We run our own crews and our own machines, and laying heavy clay blocks is wearing people out. I want an industrial robot arm that takes blocks from a stack and sets them in the wall. We'd build about 200 a year, run them two shifts, and pay for every repair ourselves. My fitters must be able to swap a motor or the wrist on site with hand tools and a hoist. Price it in the middle: not a bargain machine, but nobody pays for show.

Blocks weigh up to 25 kg and have a flat side face of at least 440 x 230 mm. Count on only that one side being free. Walls go from the floor to 3 m high, up to 3 m from the middle of the machine, with stack and wall on any side of it. One block every 12 seconds, please. Stacks are never exact, so it should forgive 10 mm in height and 4 mm in depth. A block must stay put in an emergency stop, even if a drive fails. We'll hang other tools on the arm later, so rate it for 120 kg, tool included, at 3,900 mm reach to the wrist centre, with the ISO 9409-1-125-6-M10 tool face.

It stands on a 300 mm concrete floor that we may drill, within 1.7 x 1.7 m, hoses on the floor not counted. Our site lift takes 1.5 t, so nothing heavier in one go. Supply is 400 V three-phase, fused at 32 A; the control cabinet stands apart. Expect brick dust, rain and up to 40 °C. The arm itself should be IP65.

---

**1. What a 3 m wall asks**

With the flange pointing down, the wrist centre is 215 + 252 = 467 mm above the block's middle. For the top course it must be at 3.35 m. The links are 750 mm (A1 to A2), 1,350 mm and 1,800 mm, together 3,900 mm.

- Standing on the floor, A2 would be 0.62 m up. The top course would be reached only to 0.75 + √(3.15² − 2.73²) = 2.3 m, which fails.
- On a 960 mm pedestal A2 is 1.58 m up, about half the wall's height. The top course is reached to 3.36 m and the bottom one to 3.7 m.

**2. A pedestal that the site can lift**

One concrete block would weigh 4.1 t and two halves 2 t each. I take four slabs of 1,360 × 1,320 × 240 mm, 1,025 kg each.

A hard stop at full reach tips with an estimated 45 kN m. Weight holds 5,460 kg × 9.81 × 0.66 m = 35 kN m, so it must be anchored. Four M20 tie rods run through the stack to studs bonded 210 mm into the floor. At 15 kN each, the far two add 2 × 15 × 1.17 m = 35 kN m. Together that is 70 kN m: met on this estimate, with 90 mm of the 300 mm floor left undrilled.

**3. Holding the arm up**

At full reach, with its centre 250 mm past the flange, the payload puts 120 × 9.81 × 3.615 m = 4.3 kN m on A2, and the arm itself about 7 (estimate). That is 11 kN m against a 9 kN m reducer, so A2 needs a counterbalance.

- A coil spring of this force and stroke would store 29 kJ, about 200 kg of wire at 600 MPa.
- A gas-loaded cylinder does it with a 60.3 mm bore and a 35 mm rod. The ring area is 1,894 mm². With the link level and 171 bar it pulls 32.4 kN on a 198 mm lever: 6.4 kN m. About 5 kN m is left for the drive.

Gas pressure reaches an estimated 259 bar after a fast stroke at 40 °C, under the 300 bar burst disc. At 300 bar the barrel carries 30 × 30.15 / 9.85 = 92 MPa. At 259 bar the 50 mm pivot pin carries 49 kN × 50 mm / 12,270 mm³ = 200 MPa, so it is 42CrMo4.

**4. Six drives**

Every axis has a servomotor with a brake and a bought cycloidal reducer whose own bearings carry the joint; A5 gets a further bearing on its far side.

| Axis | Needed | Rated / peak |
|---|---|---|
| A1 | about 5,000 kg m² to swing (estimate) | 7 / 14 kN m |
| A2 | 5 kN m | 8.1 / 17.5 kN m |
| A3 | about 4 kN m, 2.7 of it payload | 5 / 10 kN m |
| A4, A5 | 120 kg, centre 250 mm past the flange: 0.55 kN m | 1.3 / 2.6 kN m |
| A6 | 120 kg up to 0.55 m off axis | 0.65 / 1.3 kN m |

The main motors give 36 N m at standstill, so 9.6 kN m at A2's 267:1, or about 8.1 after losses. The wrist motors give 8 N m. On every axis but A2 the reducer sets the rating, and the controller caps the motors, so that none drives its joint past the peak in the table. It can't cap the brakes: A3's holds 60 N m, up to 60 × 252 = 15 kN m at the joint against a peak of 10. A1's reaches 15.4 against 14, A4's 2.8 and A5's 3.1 against 2.6, A6's 2.0 against 1.3. These five need weaker brakes, or the reducers' maker must clear stops by brakes alone. At 4,500 rpm A2 turns at 101°/s.

**5. Wrist motors behind the elbow**

Three motors at the wrist would add 29 kg × 9.81 × 1.8 m = 0.5 kN m to A3, half its reserve. Behind the elbow they help to balance the forearm. Long tubes, pinions and three nested shafts carry their power forward. A6 has a 59:1 reducer at its end, so its small bevels carry only 650 / 59 = 11 N m.

A3's pinion has to cross this bundle. Setting A3 41 mm above A4 takes it between two shafts, with 10 mm clear on each side. Its thicker hub passes the A6 shaft by 4 mm.

**6. Castings for stiffness**

Base, column, link arm, forearm and wrist body are ductile iron. The link's waist, taken as a 205 × 220 mm box with 16 mm walls, bends with up to 24 kN m / 783,000 mm³ = 31 MPa; stiffness sets its size. The column's fin takes the cylinder's pull and is 48 mm thick. At 36 mm it would see an estimated 243 MPa at drive peak against the iron's 320, and 1.3 times is too little where a break frees the cylinder. At 48 mm it sees at most 243 × 36 / 48 = 182 MPa: 1.8 times. The hand's housings are A356, because their weight hangs at the end.

**7. Leads across a full turn**

A1 turns ±185°. A fixed stop would block a full turn, so a lug on the column pushes a sliding block against buffers.

Motor, data and earth leads rise singly and loose along A1, in a conduit that turns with the column. Over 560 mm of straight length they twist 185 / 0.56 = 330°/m; their rating is 360. Harness and outer conduit go on along the link arm, with slack at A2 and A3.

**8. Gripping one face**

Jaws need a second face, so the tool uses suction. The 400 × 200 mm plate has a 35 mm foam seal, which leaves 330 × 130 mm open. At 0.6 bar that pulls 2,570 N.

- With friction of 0.5 it holds 1,290 N along the seal.
- A 25 kg block in a 0.5 g stop asks 370 N: 3.5 times covered.
- If a drive fails and brakes stop the arm alone, an estimated 880 N: 1.5 times.

Vacuum stays on during a stop. It comes from a vane pump that stands beside the machine and is not included here. The tool floats 12 mm in height on ten ball-guided bolts, and the plate gives 5 mm in depth on four plungers. A mast on the forearm carries the hose; 150 N of hose pull bends its post with up to 71 N m, or 14 MPa.

**Making, at 200 a year**

- Large housings: sand-cast with 3 mm of machining stock. Column, link arm and swivel housing use printed moulds. The link arm has 4 mm on its fits, and both ends are machined in one fixture.
- Shafts: turned and ground, or sawn from ground stock. Pins, sleeves and flange: turned.
- Gears: hobbed and hardened; bevels bought as lapped pairs.
- Plates and flat brackets: laser- or plasma-cut, then drilled or tapped. Corner angles and cable brackets are sawn from angle steel, wiring boxes milled from a block.
- Mast: sawn square tube, welded.
- Cylinder: welded S355, honed after welding.
- Bought: motors, reducers, bearings, seals, accumulator, slabs, sensors, fence.

**Assembly and service**

1. Bond and prove the studs, stack the slabs, fit tie rods and foot plates.
2. Bolt down base, A1 reducer and column as one unit.
3. Hang the link arm; fit the A1 and A2 motors, then the counterbalance.
4. Mount the forearm. Build the wrist on a bench and slide it on along two guide pins, which lead it over the last 64 mm, from before any teeth meet.
5. Fit the remaining motors, mast, tool and leads; fill with oil; put up the fence and wire its gates; set the zeros with gauge pins.

A motor comes off with four screws; the largest weighs 28 kg. Its brake leaves with it, so the joint must be propped first. A2 needs a lock that holds the link both ways: with the forearm hanging, the arm pulls down with 7 − 1.3 = 5.7 kN m, but the cylinder lifts with 6.4. The lock must grip at whatever angle a dead motor leaves the link; where it takes hold of link and column has still to be worked out. The wrist comes off with twenty long M8 screws. The gauge holes restore each axis's zero afterwards.

**Check against the brief**

- 120 kg at 3,900 mm: met on holding torque, A2 with 5 of 8.1 kN m and A3 with about 4 of 5; stiffness to be tested.
- Wall 3 m high at 3 m: met, 3.36 m at the top course. For walls nearer than about 1.8 m, A2's −120° limit keeps the arm from the top course in its normal pose; reaching it backward overhead ends 0.15 m short of that, as the elbow stays 75 mm in front of A1: the top course is missed from about 1.62 to 1.77 m. A2 must turn to about −124° to close the gap; the hose is to be tested there.
- All round: met by the joint, 370°; whether the vacuum hose has enough slack for the full turn is to be tested.
- Footprint: met by the machine itself, about 1.39 × 1.52 m over valve and sign. The fence and the vacuum pump aren't counted in this: the fence must stand beyond the arm's reach, the pump beside the slabs. Whether both may is to be asked of the buyer.
- 1.5 t lift: met; slabs 1,025 kg, the bare arm about 1,230 kg (estimate).
- Forgiveness: met, 12 and 5 mm against 10 and 4.
- Tool face: met, six M10 on 125 mm with an 80 mm recess.
- Block held in every stop: missed in rain if a drive fails, otherwise to be tested on wet and dusty clay; by calculation it holds while friction stays above 0.35. Wet faces are reckoned at 0.2 to 0.3: 0.3 × 2,570 = 770 N, less than 880. The plate has no ledge, so lost vacuum drops the block. A catch must swing under the lifted block and hold it alone, sideways and outward too, until just before setting; while it is open the arm must creep, which costs some time. People must stay out of the area, so a fence comes with the machine, not drawn here, with its gates wired into the stop circuit.
- 12 s a block: to be tested, with the catch and the creeping counted in. A 90° swing takes about 1.5 s at the drive's peak, but 2 s with a block 3 m out, where 0.5 g allows 73°/s.
- 32 A supply: to be tested; 13 kW estimated.
- IP65: to be tested on joints, motors and boxes. Missed on the connector hood and tool, which are open. The hood belongs to the arm and must be sealed, also toward the base, whose corners have open windows, with glands for its leads.
- 40 °C: gas pressure and the heat of motors and reducers to be tested.
- Site repair: missed for A2's motor until its lock is worked out; otherwise possible as described, times to be tested.
- Two shifts: life of gears, bearings, twisting leads and, in brick dust, the tool's open guides to be tested.
- Price: not costed; parts, work and repairs must be priced before release.

Other weak spots: A5's end stop is bare metal and must get a buffer. The column's fin still needs its fatigue calculation. The leads' twist has only 8% in hand; if their life falls short, they need a longer straight run.

The model that follows has no catch, no sealed hood, no lock for A2, no buffer for A5 and no A2 range to −124° yet; all five must be worked out before release, the fin's fatigue calculation done and the five brakes settled.

design.py (build123d, millimetres) builds the pieces and their assembly, and ends with product, the parts list, where each made piece names the folder of its shop programs. Its other words: bodies: what moves as one, the first standing still; joins: how the copies of a body hold; joints: a tree, each at 0 in the pose drawn; stops: copies that meet at the end of a range; loops: pins that close a linkage; couples: gears, screws, belts and cables; followers: pushed along until they touch; springs: their two ends; cables: drawn only; order: each copy with the way it comes from, and how far; show: about six seconds of the product at work; stands: false if it is held, hung or bolted down; mounted: what a wall, door or bench holds; pushed: stays until it is moved on; yearly: how many are made in a year; spec: the ratings, loads, sizes and flows of such a product; drives: what moves each axis; tools: tool points with their payload; tolerances: datums, sizes and fits that matter, by piece. Part 1 of 6:

FILE: design.py
"""Six-axis shelf-mounted arm, 120 kg at 3,900 mm, with a suction tool for laying blocks, on a slab pedestal."""

import math
from collections import namedtuple
from functools import cache

from build123d import *


X, Y, Z = Vector(1, 0, 0), Vector(0, 1, 0), Vector(0, 0, 1)
PITCH = {3: 0.5, 4: 0.7, 5: 0.8, 6: 1, 8: 1.25, 10: 1.5, 12: 1.75, 16: 2, 20: 2.5, 24: 3}
CLEAR = {3: 3.4, 4: 4.5, 5: 5.5, 6: 6.6, 8: 9, 10: 11, 12: 13.5, 16: 17.5, 20: 22, 24: 25}
STOCK, DRAFT = 3, 1.5  # machining stock on castings, and the draft of their patterns
LEAD = 0.8  # lead-in chamfer of seats and spigots
SLIP, PRESS = 0.04, 0.04  # a pilot's clearance and a pin's interference, on the shaft
SNUG, TIGHT = 0.025, 0.01  # the interference of a keyed hub, and of a bearing's ring
DOWEL, DOWEL_SET = (8, 20), 8  # diameter and length; how deep it is pressed into the first piece
PLUG = (16, 1.5, 8)  # DIN 906: thread, pitch, length
GAUGE_PIN, GAUGE_LAND = 5, 30  # the zero gauge's pins enter a hole on each side of a joint at one angle only
CIRCLIPS = {"shaft": (14.3, 1.1, 1, 19), "bore": (33.7, 1.3, 1.2, 27.5)}  # DIN 471 15 and DIN 472 32: groove, its width, thickness, free edge

# Holes start at their points and run against "way"; kind: drill, tap or ream; sink: counterbore (d, depth).
Holes = namedtuple("Holes", "name points way d depth kind through sink pitch", defaults=("drill", True, None, 0))
# A seat is cut from its floor at "points" along "way". size: a diameter, or (length, width, radius);
# fit: depth of a fitting bore below its chamfered mouth; keep, spigot: diameter and height of a spigot left standing.
Seat = namedtuple("Seat", "name points way size height fit keep spigot", defaults=(0, 0, 0))
# A ring of screws: thread, radius, angles.
Ring = namedtuple("Ring", "m r angles")
# Diameters of carrier, case and flange; the flange's two faces and the length, from the carrier's face; the dowels' angles.
Reducer = namedtuple("Reducer", "carrier body flange front back length bore case_ring carrier_ring case_pins carrier_pins", defaults=((), ()))
Motor = namedtuple("Motor", "flange plate body length pilot ring shaft reach rotor stack")


def spaced(count, first=0.0):
    return tuple(first + 360 * k / count for k in range(count))


def polar(r, angle):
    return r * math.cos(math.radians(angle)), r * math.sin(math.radians(angle))


def across(way):
    """The two axes that lie in a face which looks along way."""
    return (Y, Z) if abs(way.X) > 0.9 else (X, Z) if abs(way.Y) > 0.9 else (X, Y)


def spots(centre, way, pairs):
    u, v = across(way)
    return [Vector(centre) + u * a + v * b for a, b in pairs]


def around(centre, way, ring):
    return spots(centre, way, [polar(ring.r, a) for a in ring.angles])


def corners(a, b):
    return [(a, b), (-a, b), (-a, -b), (a, -b)]


def tapped(name, points, way, m, depth, through=False, pitch=None):
    return Holes(name, points, way, m, depth, "tap", through, None, pitch or PITCH[m])


def plugged(points, way, wall):
    return tapped("oil plug", points, way, PLUG[0], wall, True, PLUG[1])


def dowelled(centre, way, r, angles, depth=DOWEL[1] - DOWEL_SET + 1, through=False):
    return Holes("dowels", around(centre, way, Ring(0, r, angles)), way, DOWEL[0], depth, "ream", through)


def gauge_hole(at, way, depth=10, through=False):
    return Holes("zero gauge", [Vector(at)], way, GAUGE_PIN, depth, "ream", through)


def beside(angle, pairs):
    """Points from (outward, sideways) on the radius at the given angle."""
    return [tuple(Vector(u, v).rotate(Axis.Z, angle))[:2] for u, v in pairs]


def buffer_planes(centre, r, seats):
    """Seats on radii of a level axis, each looking round it."""
    return [Plane(spots(centre, Y, [polar(r, a)])[0], *spots((0, 0, 0), Y, [polar(1, a), polar(1, a - 90 * side)])) for a, side in seats]


def clearance(name, points, way, m, depth, sink=None):
    return Holes(name, points, way, CLEAR[m], depth, "drill", True, sink)


def quartered(pairs):
    """The points at each of the four corners, from (outward, sideways) on a diagonal."""
    return [p for angle in spaced(4, 45) for p in beside(angle, pairs)]


# ---- Axes: lengths, and the controller's angles as drawn
SHOULDER_X, SHOULDER_Z, LINK_LENGTH, ARM_LENGTH, ARM_OFFSET, HAND_LENGTH = 750, 590, 1350, 1800, 41, 215
POSE = {"A1": 0, "A2": -115, "A3": 150.5, "A4": 0, "A5": 54.5, "A6": 2}
RANGE = {"A1": (-185, 185), "A2": (-120, 70), "A3": (-120, 155), "A4": (-350, 350), "A5": (-125, 125), "A6": (-350, 350)}

# ---- Drives
A2_ANGLES = tuple(a + b for a in spaced(4) for b in (-22, 0, 22))
A5_ANGLES = tuple(range(-135, 136, 18))
A6_ANGLES = tuple(a for a in spaced(16, 11.25) if not 135 < a < 225)
R1 = Reducer(360, 424, 504, 33, 55, 118, 110, Ring(12, 236, spaced(18, 10)), Ring(16, 150, spaced(12, 15)))
R2 = Reducer(270, 320, 390, 22, 40, 113, 46, Ring(12, 179, spaced(24, 7.5)), Ring(16, 112, A2_ANGLES))
R3 = Reducer(210, 250, 306, 20, 38, 106, 32, Ring(10, 140, spaced(20, 9)), Ring(12, 88, spaced(18, 10)))
R4 = Reducer(152, 164, 198, 4, 39, 84, 60, Ring(6, 90.5, spaced(16, 11.25)), Ring(8, 67, spaced(16, 11.25)), (90, -90))
R5 = Reducer(136, 84, 180, 5, 49, 53, 30, Ring(6, 80, A5_ANGLES), Ring(8, 56, spaced(14)), (72, -72), (90, -90))
R6 = Reducer(124, 100, 176, 3, 29, 40, 24, Ring(6, 79, A6_ANGLES), Ring(6, 50, spaced(12, 15)), (), (0, 180))
A5_PIN_R = 61  # the dowels of this carrier stand clear of the counterbores
RATIO = {"A1": 257, "A2": 267, "A3": 252, "A4": 41, "A5": 45, "A6": 59}
MAIN_MOTOR = Motor(180, 16, 160, 270, 130, Ring(12, 107.5, spaced(4, 45)), 32, 58, 100, 125)
WRIST_MOTOR = Motor(108, 12, 104, 228, 80, Ring(8, 65, spaced(4, 45)), 24, 50, 58, 95)
PILOT = 5  # depth of a carrier's or the gear case's recess
INPUT_TEETH, CENTRE_TEETH, CRANK_TEETH = 22, 136, 56  # module 2: the input gears, A1's centre gear and A2's three crank gears
INPUT_D, CENTRE_FACE, CRANK = 2 * INPUT_TEETH, 24, (36, 40, 10)  # a crank's diameter, its depth in the carrier, its gear's face
CRANK_RING = Ring(0, INPUT_TEETH + CRANK_TEETH, spaced(3))
CENTRE_BEARING, CENTRE_LIP = (R1.bore, 140, 16), 4
BEARINGS = {"6002": (15, 32, 9), "6202": (15, 35, 11), "6006": (30, 55, 13), "6009": (45, 75, 16), "6910": (50, 72, 12), "6805": (25, 37, 7), "6806": (30, 42, 7)}

# ---- Pedestal
SLAB, SLABS = (1360, 1320, 240), 4
PEDESTAL = SLAB[2] * SLABS
LIFT_POCKET, LIFT_X, LIFT_BAR = (240, 110, 70), 230, (16, 20)  # two lifting pockets in a long side, each with a cast-in bar
TIES, TIE_PROUD, TIE_WASHER = corners(545, 510), 45, (60, 5)
# Four studs are bonded 210 deep into the floor to a template, cured and proved at 25 kN before a slab is laid. Each gets a coupling nut,
# into which its tie rod is screwed from above until it locks on the stud. The studs are drawn from the floor up
TIE_CLEAR, STUD_PROUD, COUPLING, COUPLING_ROOM = 30, 30, (30, 60), (60, 70)  # DIN 6334 M20, and its pocket in the bottom slab
TIE_LENGTH = PEDESTAL + TIE_PROUD - COUPLING[1] // 2
VALVE, VALVE_AT, VALVE_FOOT, VALVE_SCREWS = (160, 130, 140), Vector(-470, SLAB[1] / 2, 120), 8, corners(60, 80)  # behind the pedestal
ANGLE, ANGLE_WALL, ANGLE_HOLE = 60, 6, 40
SIGN, SIGN_Z, SIGN_HOLES = (1380, 955, 3), 492, corners(620, 415)
FOOT_T = 30
FOOT_OUTLINE = [(350, -120), (440, -165), (500, -165), (556, -70), (556, 70), (500, 165), (440, 165), (350, 120)]
ANCHORS, FOOT_BOLTS = [(490, -122), (518, 0), (490, 122)], [(422, -60), (422, 60)]
FOOT_HOLES = [
    tapped("base bolts", spots(Z * FOOT_T, Z, FOOT_BOLTS), Z, 24, FOOT_T, True),
    clearance("anchors", spots(Z * FOOT_T, Z, ANCHORS), Z, 20, FOOT_T),
]
ANGLE_HOLES = [clearance("slab screws", [Vector(0, ANGLE_HOLE, SLAB[2] * (k + 0.5)) for k in range(SLABS)], -X, 8, ANGLE_WALL)]

# ---- Base: rows are height, distance to the sides, distance to the corners, radius
BASE_FLANGE = [(-STOCK, 386, 463, 40), (32, 384, 461, 40)]
BASE_ROWS = [(25, 378, 394, 40), (188, 331, 301, 50), (202, 305, 278, 70), (216, 235, 225, 120)]
BASE_ROOM = [(-10, 375, 399, 35), (183, 317, 287, 45)]
BASE_TOP, BASE_DECK, BASE_BOLT_Z = 222, 180, 30
BASE_WINDOW = [(-120, 90, 22), (120, 90, 22), (102, 172, 22), (-102, 172, 22)]
CABLE_BORE, REAR_PORT = 120, (276, 104, 104)
REAR_BOSS = (-410, -270, 168, 200)  # from x, to x, half width, height
STOP_X, STOP_Z, STOP_ROD, STOP_EAR, STOP_BED = -320, 297, 25, (119, 162), 226  # trailing stop, its rod level with the lug
STOP_BLOCK, STOP_PLAY, STOP_BUFFER, STOP_EAR_W = (-344, -284, 45, 317), 0.5, (48, 22), 64
# The lug pushes 36 beside the rod, so the block would lock at a friction of 0.62; its two PTFE-lined bushes have 0.2 at most on hard chrome
STOP_BUSH = (STOP_ROD, 28, 20)
STOP_TRAVEL = STOP_EAR[0] - STOP_BUFFER[1] - STOP_BLOCK[2] / 2
BASE_EARTH = Vector(-385, -125, REAR_BOSS[3])
GAUGE_POST, POST_HOLE = Vector(0, 282, 270), Vector(0, 14.5, -12)  # under the drum's lug at A1 = 90, where the holes of both look outward
# The leads rise along A1 in a conduit that turns with the column and arches over to its tail.
ARCH_R, ARCH_Z, ARCH_TURN = 130, 650, -25  # the arch's radius, the height of its centre, and its angle to the column's x
CONDUIT_MOUTH, LEAD_BEND = 120, 60  # the height of the conduit's open lower end, and the motor leads' radius beside their clamps
# Three brackets of angle steel stand a holder upright: their section, the holder's height, and their screws from the leads' axis
CABLE_BRACKET, CABLE_BRACKET_RISE, CABLE_BRACKET_SCREWS = (130, 65, 8), 110, [(92, -40), (92, 40)]
GRIP_SIDE = ARCH_TURN - 90  # the side on which the lead clamps have their brackets
HOOD_SCREWS = [(-394, 60), (-394, 170), (-362, 170)]
A1_FACE = BASE_TOP - PILOT
BASE_SEATS = [
    Seat("sole", [Vector()], -Z, 950, STOCK + 1),
    Seat("screw face", [Z * BASE_DECK], -Z, 2 * R1.carrier_ring.r + 44, STOCK + 1),
    Seat("top face", [Z * BASE_TOP], Z, R1.carrier + 60, STOCK + 1),
    Seat("carrier recess", [Z * A1_FACE], Z, R1.carrier, PILOT, PILOT),
    Seat("bolt faces", spots(Z * BASE_BOLT_Z, Z, quartered(FOOT_BOLTS)), Z, 50, 4),
    Seat("stop bed", [Vector(STOP_X, 0, STOP_BED)], Z, (96, 2 * STOP_EAR[0], 11), STOP_BLOCK[3] - STOP_BED + 1),
]
BASE_HOLES = [
    clearance("base bolts", spots(Z * BASE_BOLT_Z, Z, quartered(FOOT_BOLTS)), Z, 24, BASE_BOLT_Z),
    clearance("carrier screws", around(Z * BASE_DECK, Z, R1.carrier_ring), -Z, 16, A1_FACE - BASE_DECK),
    Holes("stop rod", [Vector(STOP_X, STOP_EAR[1], STOP_Z)], Y, STOP_ROD, STOP_EAR[1] - STOP_EAR[0], "ream"),
    Holes("stop rod", [Vector(STOP_X, -STOP_EAR[1], STOP_Z)], -Y, STOP_ROD, STOP_EAR[1] - STOP_EAR[0], "ream"),
    tapped("earth screw", [BASE_EARTH], Z, 6, 13),
    tapped("cable bracket", spots(Z * BASE_DECK, Z, beside(GRIP_SIDE, CABLE_BRACKET_SCREWS)), -Z, 8, 16),
    gauge_hole(GAUGE_POST + POST_HOLE, Y),
    Holes("drains", around(Z * BASE_ROWS[-1][0], Z, Ring(0, 218, spaced(4, 45))), Z, 9, 34),
    *[tapped("hood screws", spots(way * REAR_BOSS[2], way, HOOD_SCREWS), way, 6, 14) for way in (Y, -Y)],
]
STOP_SEATS = [Seat("bush bore", [Vector(STOP_X, -STOP_BLOCK[2] / 2 - 1, STOP_Z)], Y, STOP_BUSH[1], STOP_BLOCK[2] + 1, STOP_BLOCK[2] + 1)]

# ---- Connector hood: x across, y up its sloping panel, z into the hood
HOOD_T, HOOD_BEND, HOOD_HEIGHT, HOOD_LEAN, HOOD_FOOT, HOOD_FRONT = 2, 3, 298, 12, (-505, 32), -332
HOOD_HALF = REAR_BOSS[2] - HOOD_BEND
HOOD_TOP, HOOD_HOLE = 104, 7.5
MOTOR_SOCKET, DATA_SOCKET, HOOD_CONDUIT, EARTH_STUD = (80, 80), (-115, 80), (-45, 85), (-125, 170)
SOCKET_CUT, SOCKET_SCREWS, DATA_CUT = (112, 36), corners(65, 16), 24
SOCKET_BACK, DATA_BACK = 62, 36  # sealed back shells, to the ends of their glands
FLOOR_X, FLOOR_Z, FLOOR_SCREW = (-493, -413), (36, 68), (-482, 55)  # the hood's floor, in the base's frame

# ---- Column, in the base's frame
DRUM_R, DRUM_TOP, GEAR_ROOM = 255, 390, 366
DRUM_FOOT = A1_FACE + R1.back
TUBE_SEAL = (R1.bore, 130, 12)
DRUM_POCKET = (224, 46, 297, 338)  # inner radius, width, from z, to z
DRUM_LUG = (305, 40, 276, 318)
DRUM_RIB, DRUM_BLOCK = (263, 32, 275, 289), (270, 36, -28)  # radius, half angle, from z, to z; radius, width, angle
NOSE_ROWS = [(105, -150, 185, 372, 540, 50), (250, -112, 190, 374, 640, 60), (400, -45, 172, 388, 722, 55), (550, 10, 148, 394, 768, 45), (710, 18, 132, 394, 785, 40)]
NOSE_ROOM = [(119, -134, 173, 392, 535, 38), (250, -99, 177, 392, 625, 47), (400, -31, 159, 401, 708, 42), (550, 24, 134, 407, 755, 32), (680, 32, 120, 408, 769, 28)]
NOSE_WINDOW = (350, 540, 130)  # core opening on the far side
FIN_T, FIN_Y, FIN_SKEW = 48, -102.8, 13
FIN_BLEND = 25  # the fin carries the counterbalance's pull, and its foot runs into the drum's roof in this radius
FIN_PAD, FIN_HOLE = Vector(-235, 0, 684), (16, 465, 755)  # thread and place of a hole for the lifting tackle
FIN_OUTLINE = [(-130, 378, 0), (250, 378, 0), (690, 420, 0), (690, 786, 0), (430, 780, 300), (-285, 662, 25), (-285, 545, 40), (-160, 470, 80)]
RING_R, RING_Y, RING_CUP, A2_MOTOR_Y = 205, (5, 140), 172, 55
A2_FACE = RING_Y[0] + PILOT
SHOULDER = Vector(SHOULDER_X, 0, SHOULDER_Z)
A1_MOTOR = Vector(-5, 158, 470)
PIVOT, PIVOT_FACE, PIVOT_D, PIVOT_DEPTH, PIVOT_BACK = Vector(-262, -255, 590), -205, 50, 60, -125
BUFFER_R, BUFFER_Y, BUFFER, BUFFER_SEATS = 222, -32, (34, 52, 26), ((27, 1), (135, -1))
FRONT_PAD_Z, REAR_PAD_Z, CARRIER_T = 398, 434, 8
FRONT_PADS, REAR_PADS = [(72, -205), (120, -183)], [(-205, -60), (-205, 60), (-160, 138)]
CARRIER_PADS = spots(Z * FRONT_PAD_Z, Z, FRONT_PADS) + spots(Z * REAR_PAD_Z, Z, REAR_PADS)
COLUMN_PLUGS = spots(Z * DRUM_TOP, Z, [(-60, -180), (-140, 80), (-160, -90), (-170, 0)])  # filler, vent, dipstick and suction port
COLUMN_EARTH = Vector(-122, 190, DRUM_TOP)
A2_GAUGE = Vector(-160, 0, -156)  # from A2, with the link arm level
COLUMN_SEATS = [
    Seat("drum face", [Z * DRUM_FOOT], -Z, 2 * DRUM_R + 10, STOCK + 1),
    Seat("case bore", [Z * (DRUM_FOOT + 22)], -Z, R1.body, 22, 22),
    Seat("tube seal", [Z * (GEAR_ROOM + TUBE_SEAL[2])], -Z, TUBE_SEAL[1], TUBE_SEAL[2], TUBE_SEAL[2]),
    Seat("A1 motor face", [A1_MOTOR], Z, (190, 190, 11), STOCK + 1),
    Seat("A1 motor pilot", [A1_MOTOR - Z * 10], Z, MAIN_MOTOR.pilot, 10, 10),
    Seat("pads", CARRIER_PADS, Z, 36, STOCK + 1),
    Seat("shoulder face", [SHOULDER + Y * RING_Y[0]], -Y, R2.carrier + 22, STOCK + 1),
    Seat("carrier recess", [SHOULDER + Y * A2_FACE], -Y, R2.carrier, PILOT, PILOT),
    Seat("pivot face", [Vector(PIVOT.X, PIVOT_FACE, PIVOT.Z)], -Y, 130, STOCK + 1),
    Seat("pivot bore", [Vector(PIVOT.X, PIVOT_FACE + PIVOT_DEPTH, PIVOT.Z)], -Y, PIVOT_D, PIVOT_DEPTH, PIVOT_DEPTH),
    Seat("A2 motor face", [SHOULDER + Y * A2_MOTOR_Y], Y, 280, STOCK + 1),
    Seat("A2 motor pilot", [SHOULDER + Y * (A2_MOTOR_Y - 10)], Y, MAIN_MOTOR.pilot, 10, 10),
    Seat("counterbores", around(SHOULDER + Y * (A2_MOTOR_Y - 17), Y, R2.carrier_ring), Y, 26, 17),
]
COLUMN_HOLES = [
    tapped("A1 case screws", around(Z * DRUM_FOOT, Z, R1.case_ring), -Z, 12, DRUM_POCKET[2] - DRUM_FOOT, True),
    tapped("A1 motor screws", around(A1_MOTOR, Z, MAIN_MOTOR.ring), Z, 12, 24),
    tapped("carrier plates", CARRIER_PADS, Z, 8, 16),
    plugged(COLUMN_PLUGS, Z, DRUM_TOP - GEAR_ROOM),
    tapped("earth screw", [COLUMN_EARTH], Z, 6, 13),
    gauge_hole((DRUM_LUG[0], 0, sum(DRUM_LUG[2:]) / 2), X),
    gauge_hole(SHOULDER + A2_GAUGE, -Y),
    clearance("A2 carrier screws", COLUMN_SEATS[-1].points, Y, 16, A2_MOTOR_Y - 17 - A2_FACE),
    tapped("A2 motor screws", around(SHOULDER + Y * A2_MOTOR_Y, Y, MAIN_MOTOR.ring), Y, 12, 24),
]
BUFFER_PLANES = buffer_planes(SHOULDER + Y * BUFFER_Y, BUFFER_R, BUFFER_SEATS)
COLUMN_HOLES += [tapped("buffer screw", [p.origin], p.z_dir, 8, 16) for p in BUFFER_PLANES]
FIN = Pos(0, FIN_Y) * Rot(0, 0, FIN_SKEW)
COLUMN_HOLES += [tapped("lifting point", [(FIN * Pos(FIN_HOLE[1], -FIN_T / 2, FIN_HOLE[2])).position], -Y.rotate(Axis.Z, FIN_SKEW), FIN_HOLE[0], FIN_T, True)]

# ---- Conduit holders, boxes and their carrier plates
CONDUIT_D, HOSE_D, HARNESS_D = 68, 58, 46
HOLDER_BORE, HOLDER_D, HOLDER_W, HOLDER_RISE, HOLDER_FOOT, HOLDER_SPAN = 70, 96, 40, 50, 10, 56
FRONT_HOLDER, REAR_HOLDER = (190, -475), (-295, -330)
HOLDER_L, INSERT_X = 2 * HOLDER_SPAN + 18, -4  # a holder's foot; where a lead clamp's rubber insert begins, from its middle
FIRST_HOLDER = (-298, -75)  # the outer conduit begins here
ARCH_FEET = [((0, 0), 180 + FIN_SKEW), (polar(-2 * ARCH_R, ARCH_TURN), GRIP_SIDE)]  # each foot's place and its bracket's side
CABLE_BRACKET_HOLES = [
    clearance("bracket screws", spots(Z * CABLE_BRACKET[2], Z, CABLE_BRACKET_SCREWS), Z, 8, CABLE_BRACKET[2]),
    tapped("holder screws", spots(X * HOLDER_RISE, X, [(s * HOLDER_SPAN, CABLE_BRACKET_RISE) for s in (1, -1)]), -X, 6, CABLE_BRACKET[2], True),
]
HOLDER_NOSE = (86, 14)  # on the forearm the conduit ends in a holder with a nose, under a band clip
CLAMP_D, CLAMP_W, CLAMP_RISE, CLAMP_FOOT, CLAMP_SPAN, FRONT_CLAMP = 60, 24, 34, 8, 39, (175, -380)  # the harness's clamps
TIE_SPAN, TIE_CORD = 84, 4
FRONT_CARRIER = [(50, -188, 12), (138, -156, 12), (215, -400, 40), (215, -545, 12), (165, -545, 12), (165, -420, 40), (50, -235, 20)]
# The rear carrier's tongue reaches over the drum toward A1, and has a hole over an oil plug
CARRIER_TONGUE, PLUG_WAY = [(-172, -74, 12), (-42, -74, 12), (-69, 42, 12), (-182, 42, 12)], 30
REAR_CARRIER = [*CARRIER_TONGUE, (-182, 80, 20), (-140, 118, 12), (-140, 440, 12), (-410, 440, 12), (-410, 240, 30), (-330, 120, 40), (-330, 0, 40), (-365, -50, 12), (-365, -100, 12), (-330, -140, 40), (-330, -250, 40), (-365, -300, 12), (-365, -355, 12), (-225, -355, 12), (-225, -130, 30)]
COLUMN_BOXES = [(-208, 350), (-342, 350)]  # terminal box and resolver box
BOX, BOX_WALL, BOX_FLOOR, LID_T = (160, 120, 60), 10, 10, 2
GASKET, GASKET_T, GASKET_Z = (150, 110, 18), 3, BOX[2] - 2  # foam, squeezed by a third when the lid lands on the wall
LID_SCREWS, BOX_SCREWS, BOARD_SCREWS = corners(72, 54), [(-62, 0), (62, 0)], corners(48, 38)
BOX_EARTHS = [(Vector(-74, 0, 7) + way * BOX[1] / 2, way) for way in (-Y, Y)]  # the earth screw takes the side that is free
SEAL_WASHER, TOOTHED = (6.7, 11, 1), {4: (4.3, 8, 0.8), 8: (8.4, 15, 1)}
ENTRY_W, ENTRY_Z, LOW, HIGH = 94, 14, 31, 50
ARM_TRUNK_D, MAIN_LEAD, WRIST_LEAD, RESOLVER_LEAD, DATA_LEAD, EARTH_LEAD = 22, 15, 10, 7, 9, 6
# The ways of the two lead clamps, in three rows: sideways, away from the clamp's foot, and diameter
LEAD_ROW, MAIN_PITCH, SMALL_PITCH = 16, 18, 13
LEAD_BOW = [((-310, 90, 68), (1, 0.2, -0.25)), ((-65, 168, 9), (1, 0.15, -0.1)), ((0, 153, 6), (1, -0.7, 0)), ((30, 109, 6), (0.25, -1, 0))]  # the motor leads in the base
MOTOR_WAYS = [(k * pitch, z, d) for pitch, z, d in ((MAIN_PITCH, 0, MAIN_LEAD), (SMALL_PITCH, LEAD_ROW, WRIST_LEAD)) for k in (-1, 0, 1)]
EARTH_WAY, SPARE_WAY, DATA_WAY = ((k * SMALL_PITCH, -LEAD_ROW, d) for k, d in ((-1, EARTH_LEAD), (0, WRIST_LEAD), (1, DATA_LEAD)))
RESOLVER_WAYS = [(y, HIGH, RESOLVER_LEAD) for y in (-28, 28, 10, -8)]
# The cable entries, two to a box: the place, the height and the diameter of each way.
ENTRIES = {
    "Power inlet grommet": [(y, LOW + z, d) for y, z, d in MOTOR_WAYS], "Power outlet grommet": [(20, LOW, ARM_TRUNK_D), (-6, LOW, MAIN_LEAD), (-27, LOW, MAIN_LEAD)],
    "Data inlet grommet": [(22, LOW, DATA_LEAD)], "Data outlet grommet": [(y, HIGH, RESOLVER_LEAD) for y in (-18, -30, 6, -6, 30, 18)],
    "Arm inlet grommet": [(0, LOW, ARM_TRUNK_D), *RESOLVER_WAYS],
    "Arm outlet grommet": [(-28, LOW, MAIN_LEAD), *[(y, LOW, WRIST_LEAD) for y, *_ in RESOLVER_WAYS[1:]], *RESOLVER_WAYS],
}
BOARD, SPACER, TERMINAL_X, BUS_PLUG_X = (106, 86, 1.6), 8, 18, 46
RESOLVER_PLUGS, PLUG_TOP = [(x, y) for y in (-19, 0, 19) for x in (35, 45)], BOX_FLOOR + SPACER + BOARD[2] + 6
BOX_SEATS = [
    Seat("room", [Z * BOX_FLOOR], Z, (BOX[0] - 2 * BOX_WALL, BOX[1] - 2 * BOX_WALL, 11), BOX[2] - BOX_FLOOR),
    Seat("entries", spots(Z * ENTRY_Z, Z, [(s * (BOX[0] - BOX_WALL) / 2, 0) for s in (1, -1)]), Z, (36, ENTRY_W, 11), BOX[2] - ENTRY_Z),
    Seat("gasket rebate", [Z * GASKET_Z], Z, GASKET, BOX[2] - GASKET_Z),
]
BOX_HOLES = [
    tapped("lid screws", spots(Z * BOX[2], Z, LID_SCREWS), Z, 4, 12),
    tapped("spacers", spots(Z * BOX_FLOOR, Z, BOARD_SCREWS), Z, 3, 6),
    *[tapped("earth screw", [p], way, 6, 12) for p, way in BOX_EARTHS],
    clearance("box screws", spots((0, 0, 0), Z, BOX_SCREWS), -Z, 6, BOX_FLOOR),
]

# ---- Link arm: x from A2 to A3, z to the rear.
# Rows: x; y of the outer face, the crease and the inner face; half widths at these three.
LINK_ROWS = [
    (-105, -300, -115, -60, 140, 160, 145), (-50, -350, -165, -60, 160, 196, 165), (10, -374, -208, -60, 166, 209, 172),
    (90, -382, -235, -60, 152, 205, 162), (220, -385, -240, -85, 127, 182, 140), (400, -385, -240, -135, 106, 156, 115),
    (600, -385, -240, -165, 98, 140, 105), (800, -385, -240, -180, 94, 132, 100), (1000, -383, -240, -190, 94, 130, 100),
    (1150, -372, -240, -193, 100, 136, 106), (1262, -325, -240, -193, 128, 152, 120),
]
LINK_WALL, LINK_RADII = 18, (32, 60, 22)
LINK_ROOM = [
    (-20, -348, -205, -142, 146, 184, 166), (100, -363, -235, -138, 134, 182, 150), (220, -367, -240, -120, 113, 162, 125),
    *[(x, y0 + LINK_WALL, ym, y1 - LINK_WALL, a - 14, b - 20, c - 12) for x, y0, ym, y1, a, b, c in LINK_ROWS[5:9]],
    (1150, -353, -250, -214, 78, 104, 80), (1275, -305, -256, -224, 62, 94, 78),
]
HUB_R, HUB_Y, HUB_DOME = 198, -124, (148, -144)
HUB_FACE = A2_FACE - R2.back
SCOOP, SCOOP_LEAN = (-400, 400, 90), 17  # the dish over the hub: centre x, radius at its floor, blend
MOUTH, MOUTH_HOLE, MOUTH_SCREWS, MOUTH_PLATE_T = (124, 230, 60), (64, 90, 30), corners(42, 50), 3
MOUTH_PLANE = Plane((60, -298, 0), Y.rotate(Axis.Z, SCOOP_LEAN), -X.rotate(Axis.Z, SCOOP_LEAN))
EYE_R, EYE_Y, EYE_BORE, EYE_FLOOR, EYE_SPIGOT = (155, 142), -285, 224, -220, 50
A3_FACE = -188
ELBOW = X * LINK_LENGTH
ROD_PIN, ROD_PIN_D, CLEVIS_R, CLEVIS_Y, CLEVIS_SLOT = Vector(15, PIVOT.Y, 205), 40, 60, (-335, -180), 54
CLEVIS_OUTLINE = [(52, 15, 30), (135, 150, 0), (-150, 150, 0), (-150, -120, 0), (-5, -120, 0), (52, -48, 40)]
LINK_TIP, TIP_Y = [(-80, -172, 0), (-162, -178, 8), (-182, -155, 8), (-165, -103, 0)], HUB_FACE - 55
# Two pads meet the A2 buffers square on, one degree past each end of the range
STOP_GAP, PAD_Y, PAD_R = 1, (-15, -58), (HUB_R - 12, BUFFER_R + BUFFER[0] / 2)
LINK_LUGS = [
    beside(angle + end - side * STOP_GAP, [(r, -side * (BUFFER[2] + back)) for r, back in ((PAD_R[0], 0), (PAD_R[1], 0), (PAD_R[1] - 5, 22), (PAD_R[0] - 14, 58))])
    for (angle, side), end in zip(BUFFER_SEATS, RANGE["A2"])
]
# A block on the link's inner face carries the A3 buffers: their radius and y, the block's radii and top, each seat's angle and side.
ELBOW_R, ELBOW_Y, ELBOW_BLOCK, ELBOW_SEATS = 195, -158, (162, 216, -130), ((155, 1), (192, -1))
ELBOW_PLANES = buffer_planes(ELBOW + Y * ELBOW_Y, ELBOW_R, ELBOW_SEATS)
A3_GAUGE_Y = -140  # the holes are in line at A3 = 90
LINK_EARTH, EYE_CLAMP = (0, 80), ELBOW + Vector(-120, -230, 0)  # the harness is clamped in the link's upper mouth, from where it can swing to either side
LINK_BOSSES, LINK_HOLDERS, LINK_PAD_Y = [(x, z) for x in (470, 615) for z in (-68, 68)], [(220, 36), (1085, 0)], -394
KEEPER, KEEPER_L = Vector(ROD_PIN.X, -206, ROD_PIN.Z), 40  # a set screw in a groove of the rod pin
KEEPER_GROOVE = (ROD_PIN_D - 6, KEEPER.Y - 6, 12)
LINK_PLUGS = [(Vector(-HUB_R - 4, -85, 0), -X), (Vector(0, -85, HUB_R + 4), Z)]  # drain and filler
LINK_STOCK, DATUM_STOCK, PAD_STOCK = 4, 0.4, 0.3  # on the fits; on the screw face in the eye and on the outer pads, from which the casting is set up and which are only skimmed
LINK_SEATS = [
    Seat("hub face", [Y * HUB_FACE], Y, 2 * BUFFER_R - BUFFER[0], LINK_STOCK + 1),
    Seat("case bore", [Y * (HUB_FACE - 20)], Y, R2.body, 20, 20),
    Seat("eye face", [ELBOW + Y * A3_FACE], Y, 2 * EYE_R[0], LINK_STOCK + 1),
    Seat("eye pilot", [ELBOW + Y * (EYE_FLOOR - 1)], Y, EYE_SPIGOT, A3_FACE - EYE_FLOOR + 1, A3_FACE - EYE_FLOOR + 1),
    Seat("screw face", [ELBOW + Y * EYE_FLOOR], -Y, EYE_BORE - 12, DATUM_STOCK + 1),
    Seat("pin bore", [Vector(ROD_PIN.X, CLEVIS_Y[1] + 1, ROD_PIN.Z)], -Y, ROD_PIN_D, CLEVIS_Y[1] - CLEVIS_Y[0] + 1, CLEVIS_Y[1] - CLEVIS_Y[0] + 1),
    Seat("holder pads", spots(Y * LINK_PAD_Y, Y, LINK_HOLDERS), -Y, (HOLDER_W + 10, 2 * HOLDER_SPAN + 30, 11), PAD_STOCK + 1),
    Seat("spare bosses", spots(Y * LINK_PAD_Y, Y, LINK_BOSSES), -Y, 36, PAD_STOCK + 1),
]
LINK_HOLES = [
    tapped("A2 case screws", around(Y * HUB_FACE, Y, R2.case_ring), Y, 12, 26),
    clearance("A3 carrier screws", around(ELBOW + Y * EYE_FLOOR, Y, R3.carrier_ring), -Y, 12, A3_FACE - EYE_FLOOR),
    tapped("spare bosses", spots(Y * LINK_PAD_Y, Y, LINK_BOSSES), -Y, 10, 14),
    tapped("holder screws", spots(Y * LINK_PAD_Y, Y, [(x, z + s * HOLDER_SPAN) for x, z in LINK_HOLDERS for s in (1, -1)]), -Y, 6, 13),
    tapped("harness plate", [MOUTH_PLANE.from_local_coords(p) for p in MOUTH_SCREWS], MOUTH_PLANE.z_dir, 6, 14),
    tapped("pin keeper", [KEEPER + Z * CLEVIS_R], Z, 10, CLEVIS_R - ROD_PIN_D / 2 + 1, True),
    tapped("earth screw", [MOUTH_PLANE.from_local_coords(LINK_EARTH)], MOUTH_PLANE.z_dir, 6, 13),
    tapped("harness clamp", [EYE_CLAMP + Z * CLAMP_SPAN], -Y, 6, 12),
    *[tapped("buffer screw", [p.origin], p.z_dir, 8, 16) for p in ELBOW_PLANES],
    Holes("gauge way", [A2_GAUGE + Y * TIP_Y], -Y, 9, PAD_Y[0] - TIP_Y - GAUGE_LAND, "drill", False),
    gauge_hole(A2_GAUGE + Y * PAD_Y[0], Y, GAUGE_LAND, True),
    Holes("gauge way", [ELBOW + Vector(-ELBOW_BLOCK[1], A3_GAUGE_Y, 0)], -X, 9, ELBOW_BLOCK[1] - ELBOW_BLOCK[0] - GAUGE_LAND, "drill", False),
    gauge_hole(ELBOW + Vector(-ELBOW_BLOCK[0] - GAUGE_LAND, A3_GAUGE_Y, 0), -X, GAUGE_LAND + 2, True),
    *[plugged([p], way, 40) for p, way in LINK_PLUGS],
]

# ---- Counterbalance: x from the rear pivot along the cylinder.
# With 3.2 l of nitrogen at 145 bar, 20 C and the link upright, it gives 6,400 N m with the link level. Its 404 mm displace 0.77 l: at their end it has
# 196 bar at rest, and after a fast stroke 238 bar and 45 kN, or 259 bar at 40 C and 275 at 55 C, under the burst disc's 300.
BARREL_D, BARREL_WALL, BARREL_X = 80, 10, (46, 520)
BORE_D, ROD_D = 60.3, 35  # the tube is honed to 2 3/8 inch after welding
WELD_BEVEL, BARREL_LEAD, GLAND_D = 8, polar(3.4, 60), 64  # the head is wider than the bore, so the piston's seal never touches the port
CYL_EYE, CYL_BUSH = (125, 84), 58
BARREL_COLLAR = (96, 60, 95)  # it stiffens the barrel beside the eye's weld: diameter, and its full part from x to x
PIVOT_BUSH = (PIVOT_D + 0.06, CYL_BUSH + PRESS, 80)  # pressed in, it closes by 0.035 and leaves the journal 0.065
NIPPLE = (8, 1)  # thread and pitch
HEAD_D, HEAD_X, HEAD_FLAT, HEAD_SOCKET = 112, (480, 560), 50, BARREL_D + 0.2
GLAND, GLAND_RING = (22, 12, 48), Ring(8, 41, spaced(6))  # spigot, flange and nose lengths
PISTON_L = 30
ROD_END, ROD_EYE, ROD_NECK, ROD_THREAD = 100, (100, 23, 28), 45, (27, 2, 36)  # ISO 8133 size 40: length; eye, its width, its ball's; neck; thread, pitch, depth
ROD_SPACER = (ROD_PIN_D + 0.5, 48, (CLEVIS_SLOT - ROD_EYE[2]) / 2 - 1)
PORT_X, MANIFOLD, VESSEL_Z, GAUGE_Z = 528, (40, 50, 120), 127, 86
VESSEL = (168, 296)
BELLOWS, BELLOWS_FOLDS, CLIP_W = (60, 18, 12), 28, 7  # diameter, and its cuffs on the guide and on the rod
PIVOT_WASHER, PIVOT_CAP, CAP_RING = (60, 4), (100, 6), Ring(8, 15, spaced(4, 45))
PIVOT_PIN_L = PIVOT_FACE - PIVOT.Y + CYL_EYE[1] / 2 + 0.5
PIVOT_PIN_HOLES = [tapped("cap screws", around(Z * PIVOT_PIN_L, Z, CAP_RING), Z, 8, 17), tapped("draw screw", [Z * (2 - PIVOT_DEPTH)], -Z, 20, 28)]
CYL_EYE_SEATS = [Seat("barrel flat", [X * BARREL_X[0]], X, (110, 110, 11), 18)]
CYL_EYE_HOLES = [tapped("grease nipple", [-Y * CYL_EYE[0] / 2], -Y, NIPPLE[0], 8, pitch=NIPPLE[1]), Holes("grease way", [-Y * CYL_EYE[0] / 2], -Y, 4, (CYL_EYE[0] - CYL_BUSH) / 2 + 1)]
HEAD_SEATS = [Seat("manifold flat", [Vector(0, HEAD_FLAT, sum(HEAD_X) / 2)], Y, (76, 104, 11), 8)]
HEAD_HOLES = [
    tapped("gland screws", around(Z * HEAD_X[1], Z, GLAND_RING), Z, 8, 16),
    Holes("oil port", [Vector(0, HEAD_FLAT, PORT_X)], Y, 10, HEAD_FLAT - GLAND_D / 2 + 4),
]
GLAND_HOLES = [clearance("gland screws", around(Z * GLAND[1], Z, GLAND_RING), Z, 8, GLAND[1])]
BREATHER, BREATHER_X = (10, 1, 7), 72  # thread, pitch, length; the room behind the piston breathes through its filter, on the underside
BARREL_HOLES = [tapped("breather", [Vector(0, -BARREL_D / 2, BREATHER_X)], -Y, BREATHER[0], BARREL_WALL + 1, True, BREATHER[1])]
COLLAR_HOLES = [Holes("breather way", [Vector(0, -BARREL_COLLAR[0] / 2, BREATHER_X)], -Y, 22, (BARREL_COLLAR[0] - BARREL_D) / 2 + 2)]
MANIFOLD_HOLES = [
    Holes("oil way", [Z * HEAD_FLAT], -Z, 12, VESSEL_Z - HEAD_FLAT + 4, "drill", False),
    tapped("accumulator port", [Vector(-MANIFOLD[0] / 2, 0, VESSEL_Z)], -X, 22, 18, pitch=1.5),
    tapped("gauge port", [Vector(0, -MANIFOLD[1] / 2, GAUGE_Z)], -Y, 12, 18, pitch=1.5),
    tapped("filling port", [Z * (HEAD_FLAT + MANIFOLD[2])], Z, 16, 17, pitch=1.5),
    Holes("filling way", [Z * (HEAD_FLAT + MANIFOLD[2] - 22)], Z, 5, 23),
]

# ---- Forearm: x along A4 from under A3. Rows: x, y from, y to, z from, z to, fullness
ARM_REAR, ARM_FRONT, ARM_R, ARM_WALL = -175, 980, 116, 10
ARM_ROWS = [
    (ARM_REAR - STOCK, -100, 146, -150, 152, 4.5), (-20, -112, 142, -152, 168, 3.6), (150, -120, 134, -142, 146, 2.9), (320, -121, 124, -128, 124, 2.3),
    (490, -119, 119, -120, 119, 2.05), (660, -117, 117, -117, 117, 2), (820, -116, 116, -116, 116, 2), (ARM_FRONT + STOCK, -116, 116, -116, 116, 2),
]
ARM_ROOM = [
    (x, y0 + ARM_WALL, y1 - ARM_WALL, z0 + ARM_WALL, z1 - ARM_WALL, n)
    for x, (_, y0, y1, z0, z1, n) in zip((ARM_REAR + 22, *(r[0] for r in ARM_ROWS[1:-1]), ARM_FRONT - 36), ARM_ROWS)
]
ARM_ELBOW = Z * ARM_OFFSET
CREASE, CREASE_R = [(420, 104, 59), (600, 105, 51), (780, 104, 41), (950, 99, 30)], 16  # a soft ridge along each upper side: x, radius and angle of its centre
ARM_LAND = (670, 915, 114)  # a flat on each side, drafted from the parting: from x, to x, half width
ARM_BOSS_R, ARM_BOSS_Y, A3_MOTOR_Y, A3_WALL = 155, A3_FACE + R3.back, 150, (-78, -62)
INPUT_SEAL = (30, 52, 8)
STAGE_MODULE, PINION_TEETH, WHEEL_TEETH, WHEEL_FACE = 1.5, 18, 96, 14
SHAFT_RING = Ring(0, STAGE_MODULE * (PINION_TEETH + WHEEL_TEETH) / 2, (108, -108, 0))
# A6's first stage is the shorter one, by an idler, so that its small bevels carry only 11 N m, 22 at the peak
A6_TEETH, IDLER_TEETH = 48, 32
IDLER_R, IDLER_REACH = STAGE_MODULE * (IDLER_TEETH + A6_TEETH) / 2, STAGE_MODULE * (IDLER_TEETH + PINION_TEETH) / 2
IDLER_ANGLE = math.degrees(math.acos((IDLER_R**2 + SHAFT_RING.r**2 - IDLER_REACH**2) / (2 * IDLER_R * SHAFT_RING.r)))
STAGE_IDLER, IDLER_PIN = Vector(ARM_FRONT - PILOT, *polar(IDLER_R, IDLER_ANGLE)), 12
PINION_REAR, PINION_SEAL = 958, (25, 35, 7)  # the forearm's front wall shuts the gear room, with a lip seal at each pinion
# A bearing steadies each long shaft: it would whirl at about 12,000 rpm, and runs at 6,900 at most. It is bonded into a sleeve, up to a shoulder.
# The sleeve's nose finds the lug's flare and centres the shaft before the far spline meets its pinion; two O-rings cushion it in the lug
STEADY_X, STEADY_HOLE, STEADY_LUG, STEADY_FLARE = 312, 50, (62, 26), (3, 14)  # the flare's width at the mouth, and its length as cast
STEADY_SLEEVE, STEADY_NOSE, STEADY_BORE = (STEADY_HOLE - 0.4, 36), (41, 12), 38  # diameters and lengths
STEADY_START, STEADY_CORD, STEADY_GROOVES = STEADY_X - 4, 2, [(STEADY_HOLE - 3.3, z, 2.65) for z in (3, 10)]
SHAFT_RELIEF, CASE_BORE, CASE_PILOT = 35, 186, 190
ARM_RING = Ring(8, 106, spaced(20, 9))
FRONT_WALL = ARM_FRONT - 8
FIXTURE_HOLES = around(X * FRONT_WALL, X, SHAFT_RING._replace(r=SHAFT_RING.r - STEADY_LUG[0] / 2 - 1))  # tie bolts hold the forearm on end while it is milled; plugged afterwards
CASE_DOWEL = (180,)  # it clocks the gear case, so that each pinion's two bearings are in line
ARM_DOWEL = dowelled(X * ARM_FRONT, X, ARM_RING.r, CASE_DOWEL, DOWEL_SET)
# Two pins lead the wrist over its last 64 mm, before any teeth meet: diameter, length, how deep they are pressed in
LEAD_PIN, LEAD_PINS = (10, 80, 16), Ring(0, ARM_RING.r, (144, -36))
MAST_PAD, MAST_FOOT, MAST_SCREWS = Vector(245, -20, 146), (90, 90, 8), corners(34, 34)
ARM_PAD, ARM_PAD_SCREWS, ARM_CARRIER_T = Vector(480, 0, 125), corners(55, 20), 6
ARM_CARRIER = [(402, -180, 10), (454, -180, 10), (454, -36, 20), (548, -36, 10), (548, 192, 10), (402, 192, 10), (402, 16, 10), (342, 16, 10), (342, -60, 10), (402, -60, 10)]
ARM_HOLDER, ARM_BOX, ARM_CLAMP, EARTH_HOLE = (428, -112), (472, 112), (374, -38), 22
ARM_CLAMP_TURN = 25  # toward the link's mouth
# The lug that meets the A3 buffers: the angle of each face's radius, and its side; then inner radius, from y, to y of its head and its root.
ELBOW_FACES = [(angle + end - side * STOP_GAP, side) for (angle, side), end in zip(ELBOW_SEATS, RANGE["A3"])]
ELBOW_LUG = [(ELBOW_R - 19, ELBOW_Y - BUFFER[1] / 2, ARM_BOSS_Y + 6), (ARM_BOSS_R - 6, ARM_BOSS_Y + 6, -30)]
WRIST_MOTORS = around(X * ARM_REAR, X, SHAFT_RING)
WRIST_MOTOR_SCREWS = [q for p in WRIST_MOTORS for q in around(p, X, WRIST_MOTOR.ring)]
ARM_PLUG = Vector(0, -105, ARM_OFFSET + ARM_BOSS_R + 5)
ARM_SEATS = [
    Seat("reducer face", [ARM_ELBOW + Y * ARM_BOSS_Y], -Y, 2 * ARM_BOSS_R + 6, STOCK + 1),
    Seat("case bore", [ARM_ELBOW + Y * (ARM_BOSS_Y + 20)], -Y, R3.body, 20, 20),
    Seat("seal seat", [ARM_ELBOW + Y * (A3_WALL[0] + INPUT_SEAL[2])], -Y, INPUT_SEAL[1], INPUT_SEAL[2] + 1, INPUT_SEAL[2]),
    Seat("A3 motor face", [ARM_ELBOW + Y * A3_MOTOR_Y], Y, 260, STOCK + 1),
    Seat("A3 motor pilot", [ARM_ELBOW + Y * (A3_MOTOR_Y - 10)], Y, MAIN_MOTOR.pilot, 10, 10),
    Seat("mast pad", [MAST_PAD], Z, (110, 110, 11), STOCK + 1),
    Seat("carrier pad", [ARM_PAD], Z, (156, 86, 11), STOCK + 1),
    Seat("motor face", [Vector(ARM_REAR, 23, 0)], -X, (266, 322, 11), STOCK + 1),
    Seat("wrist motor pilots", [p + X * 10 for p in WRIST_MOTORS], -X, WRIST_MOTOR.pilot, 10, 10),
    Seat("front face", [X * ARM_FRONT], X, 2 * ARM_R + 8, STOCK + 1),
    Seat("front pilot", [X * (ARM_FRONT - PILOT)], X, CASE_PILOT, PILOT, PILOT),
    Seat("idler face", [STAGE_IDLER], X, 30, STOCK + 1),
    Seat("pinion bearings", around(X * PINION_REAR, X, SHAFT_RING), X, BEARINGS["6805"][1], ARM_FRONT - PINION_REAR, ARM_FRONT - PINION_REAR),
    Seat("pinion seals", around(X * (PINION_REAR - PINION_SEAL[2] - 1), X, SHAFT_RING), X, PINION_SEAL[1], PINION_SEAL[2] + 1),
]
ARM_HOLES = [
    tapped("A3 case screws", around(ARM_ELBOW + Y * ARM_BOSS_Y, Y, R3.case_ring), -Y, 10, 20),
    tapped("A3 motor screws", around(ARM_ELBOW + Y * A3_MOTOR_Y, Y, MAIN_MOTOR.ring), Y, 12, 22),
    tapped("wrist motor screws", WRIST_MOTOR_SCREWS, -X, 8, 16),
    plugged(FIXTURE_HOLES, X, FRONT_WALL - ARM_ROOM[-1][0]),
    tapped("extension screws", around(X * ARM_FRONT, X, ARM_RING), X, 8, 22),
    ARM_DOWEL,
    Holes("guide pins", around(X * ARM_FRONT, X, LEAD_PINS), X, LEAD_PIN[0], LEAD_PIN[2], "ream", False),
    Holes("idler pin", [STAGE_IDLER], X, IDLER_PIN, STAGE_IDLER.X - ARM_ROOM[-1][0], "ream"),
    Holes("steady seats", around(X * (STEADY_X - STEADY_LUG[1] / 2), X, SHAFT_RING), -X, STEADY_HOLE, STEADY_LUG[1]),
    gauge_hole(ARM_ELBOW + Vector(0, A3_GAUGE_Y, -ARM_BOSS_R), -Z),
    tapped("earth screw", [ARM_PAD], Z, 6, 13),
    tapped("mast screws", spots(MAST_PAD, Z, MAST_SCREWS), Z, 8, 14),
    tapped("carrier screws", spots(ARM_PAD, Z, ARM_PAD_SCREWS), Z, 8, 14),
    plugged([ARM_PLUG], Z, 33),
]

# ---- Gear case, extension and wrist shafts: z is the forearm's x
CASE_WALL, CASE_FRONT, EXTENSION_R, EXTENSION_FLANGE, EXTENSION_PILOT = 1093, 1115, 96, 15, 130
A4_FACE = 1574
EXTENSION_FRONT = A4_FACE - R4.back
# Each wrist drive: the wheel's teeth, rear face and width; its shaft's diameter, bore and ends; the bearing in the wheel.
Nested = namedtuple("Nested", "teeth wheel width d bore start end bearing")
NESTED = {
    "A4": Nested(WHEEL_TEETH, 1052, 38, 45, 35, 1068, 1525, "6006"),
    "A5": Nested(WHEEL_TEETH, 1014, 36, 30, 20, 1028, 1762, "6202"),
    "A6": Nested(A6_TEETH, 980, 34, 15, 0, 980, 1786, None),
}
KEYS = {15: (5, 12), 20: (5, 12), 30: (8, 16), 45: (8, 16)}  # width and length by shaft
KEY_SUNK, KEY_PROUD, KEYWAY, BACKLASH = 3, 2, 2.2, 0.1
LONG_SHAFT, LONG_ENDS = (30, 4), (-165, 935)
SPLINE, SPLINE_GAP, LONG_SOCKETS = (1, 22), [(10.9, 0.82), (12.15, 0.29)], [(LONG_ENDS[0], LONG_ENDS[0] + 42), (LONG_ENDS[1] - 30, LONG_ENDS[1])]  # module and teeth; radius and half width

SPLINE_D, SPLINE_MOUTH = SPLINE[0] * (SPLINE[1] + 2), 28  # over the teeth, and the sockets' countersink
SPLINE_SOCKET = [p for angle in spaced(SPLINE[1]) for p in beside(angle, [(r, -half) for r, half in SPLINE_GAP] + SPLINE_GAP[::-1])]
PINION_START, NEEDLES, THRUST, END_WASHER = LONG_SOCKETS[1][0], (15, 21, 12), (15, 28, 8), (6.4, 18, 1.6)
# Each pinion's front journal slides into a needle cup, cone first and without force. The wheels' teeth are chamfered at the end that leads,
# and the long shafts are turned by hand until they mesh; the motors follow afterwards.
CUP_FLOOR, PINION_TIP, TOOTH_LEAD = CASE_WALL + 3, (11, CASE_FRONT - 0.5), 1.5
CASE_PLUG = Vector(0, -ARM_R - 4, 1074)
CASE_SEATS = [
    Seat("rear face", [Z * ARM_FRONT], -Z, 2 * ARM_R + 8, 8, 0, CASE_PILOT - SLIP, 4),
    Seat("spigot end", [Z * (ARM_FRONT - 4)], -Z, CASE_PILOT + 6, STOCK + 1),
    Seat("front face", [Z * CASE_FRONT], Z, 2 * ARM_R + 8, STOCK + 1),
    Seat("extension pilot", [Z * (CASE_FRONT - 3)], Z, EXTENSION_PILOT, 3, 3),
    Seat("middle bearing", [Z * (CASE_WALL + 3)], Z, BEARINGS["6009"][1], 16, 16),
    Seat("pinion bearings", around(Z * CUP_FLOOR, Z, SHAFT_RING), Z, NEEDLES[1], CASE_FRONT - CUP_FLOOR, CASE_FRONT - CUP_FLOOR),
]
CASE_HOLES = [
    Holes("pinion ways", CASE_SEATS[-1].points, Z, NEEDLES[0] + 3, CUP_FLOOR - CASE_WALL + 4),
    *[clearance("extension screws", around(Z * z, Z, ARM_RING), way, 8, (CASE_FRONT - ARM_FRONT) / 2) for z, way in ((CASE_FRONT, Z), (ARM_FRONT, -Z))],
    plugged([CASE_PLUG], -Y, 32),
    dowelled(Z * ARM_FRONT, -Z, ARM_RING.r, CASE_DOWEL),
    Holes("guide pins", around(Z * ARM_FRONT, Z, LEAD_PINS), -Z, LEAD_PIN[0] + 0.5, LEAD_PIN[1] - LEAD_PIN[2] + 2, "drill", False),
]
EXTENSION_HOLES = [
    clearance("extension screws", around(Z * CASE_FRONT, Z, ARM_RING), -Z, 8, EXTENSION_FLANGE),
    tapped("A4 case screws", around(Z * EXTENSION_FRONT, Z, R4.case_ring), Z, 6, 15),
    dowelled(Z * EXTENSION_FRONT, Z, R4.case_ring.r, R4.case_pins),
    gauge_hole((EXTENSION_R + 12, 0, EXTENSION_FRONT - 22), X),
]
EXTENSION_SEATS = [
    Seat("rear face", [Z * CASE_FRONT], -Z, 2 * ARM_R + 8, 7, 0, EXTENSION_PILOT - 0.1, 2.8),
    Seat("spigot end", [Z * (CASE_FRONT - 2.8)], -Z, EXTENSION_PILOT + 6, STOCK + 1),
    Seat("front face", [Z * EXTENSION_FRONT], Z, R4.flange + 8, STOCK + 1),
    Seat("case bore", [Z * (EXTENSION_FRONT - 26)], Z, R4.body, 26, 26),
]
CUP_SUNK = 48  # a greased needle cup lies this deep in each end of the A5 tube, so each of the A6 shaft's gears has two bearings behind it
NEEDLE_SEATS = [Holes("needle seat", [Z * z], way, NEEDLES[1], CUP_SUNK + NEEDLES[2], "ream", False) for z, way in ((NESTED["A5"].end, Z), (NESTED["A5"].start, -Z))]
END_THREAD = [tapped("end screw", [Z * NESTED["A6"].start], -Z, 6, 12)]

# ---- Wrist body and hand
NECK_X, NECK_FLANGE = A4_FACE - ARM_LENGTH, (160, 12)
NECK_ROWS = [(NECK_X + 6, -56, 56, -56, 56, 2), (-160, -51, 51, -52, 52, 2.4), (-95, -46, 46, -47, 47, 2.6), (-20, -45, 45, -45, 45, 2.6)]
SCALLOPS = (-192, 79, 30)  # beside the rating plate: x, distance from A4, radius
SLEEVE_D, SLEEVE_BORE, SLEEVE_COLLAR, SLEEVE_END = 70, 48, 80, -56
SLEEVE_SEAT = 75  # from the neck's face; the sleeve is shrunk in up to its collar, at 7 MPa or more, and the bevels' peak takes 3 off that
WRIST_R, WRIST_SIDE, A5_FACE, A5_FLANGE_T = 56, -53, 97, 12
A5_SEAT = A5_FACE - R5.back
BRIDGE_X, CHEEK_R, CHEEK_Y = 95, 92, (94, 128)
SPUR_Y, SPUR_FLOOR, COVER_Y, COVER_FLOOR, COVER_TOP = -56, -80, -108, -113, -128
SPUR_MODULE, SPUR_TEETH, SPUR_FACE = 2, 32, 16
SPUR_STEP = SPUR_MODULE * SPUR_TEETH
CROSS_X, CROSS_D, CROSS_ENDS, CROSS_BEARINGS = (0, 2 * SPUR_STEP), 15, (14, 100), (30, 71)
_, INNER_D, INNER_W = BEARINGS["6202"]
SPIGOT_L = -SPUR_Y - CROSS_BEARINGS[0]
BEVELS = {"large": (32, 11, 24), "small": (20, 9, 10)}  # teeth of module 2, face width, hub behind the pitch circle
SWIVEL_SEAL, CARRIER_WASHER, CARRIER_SINK = (55, 82, 5), (8.4, 16, 1.6), (17, 10.6)
WRIST_PLUGS = [(X * (WRIST_R + 6) - Y * 10, X), (-Z * (WRIST_R + 6) - Y * 10, -Z)]  # grease in and out
SWIVEL_PLUG = Vector(134, 40, -84)  # beside the neck's way
FLANGE_D, FLANGE_T, FLANGE_RECESS = 160, 14, (80, 6)  # ISO 9409-1-125-6-M10
FLANGE_RING, FLANGE_PIN = Ring(10, 62.5, spaced(6, 30)), Ring(10, 62.5, (0,))
A6_FACE = HAND_LENGTH - FLANGE_T
A6_SEAT = A6_FACE - R6.back
A6_GAUGE = Vector(A6_SEAT - 7, R6.flange / 2 + 9, 0)
BRIDGE_ROWS = [(BRIDGE_X, -80, 108, -48, 48, 16), (122, -85, 107, -74, 74, 46), (149, -88, 99, -86, 86, 74), (A6_SEAT + STOCK, -88, 88, -88, 88, 85)]
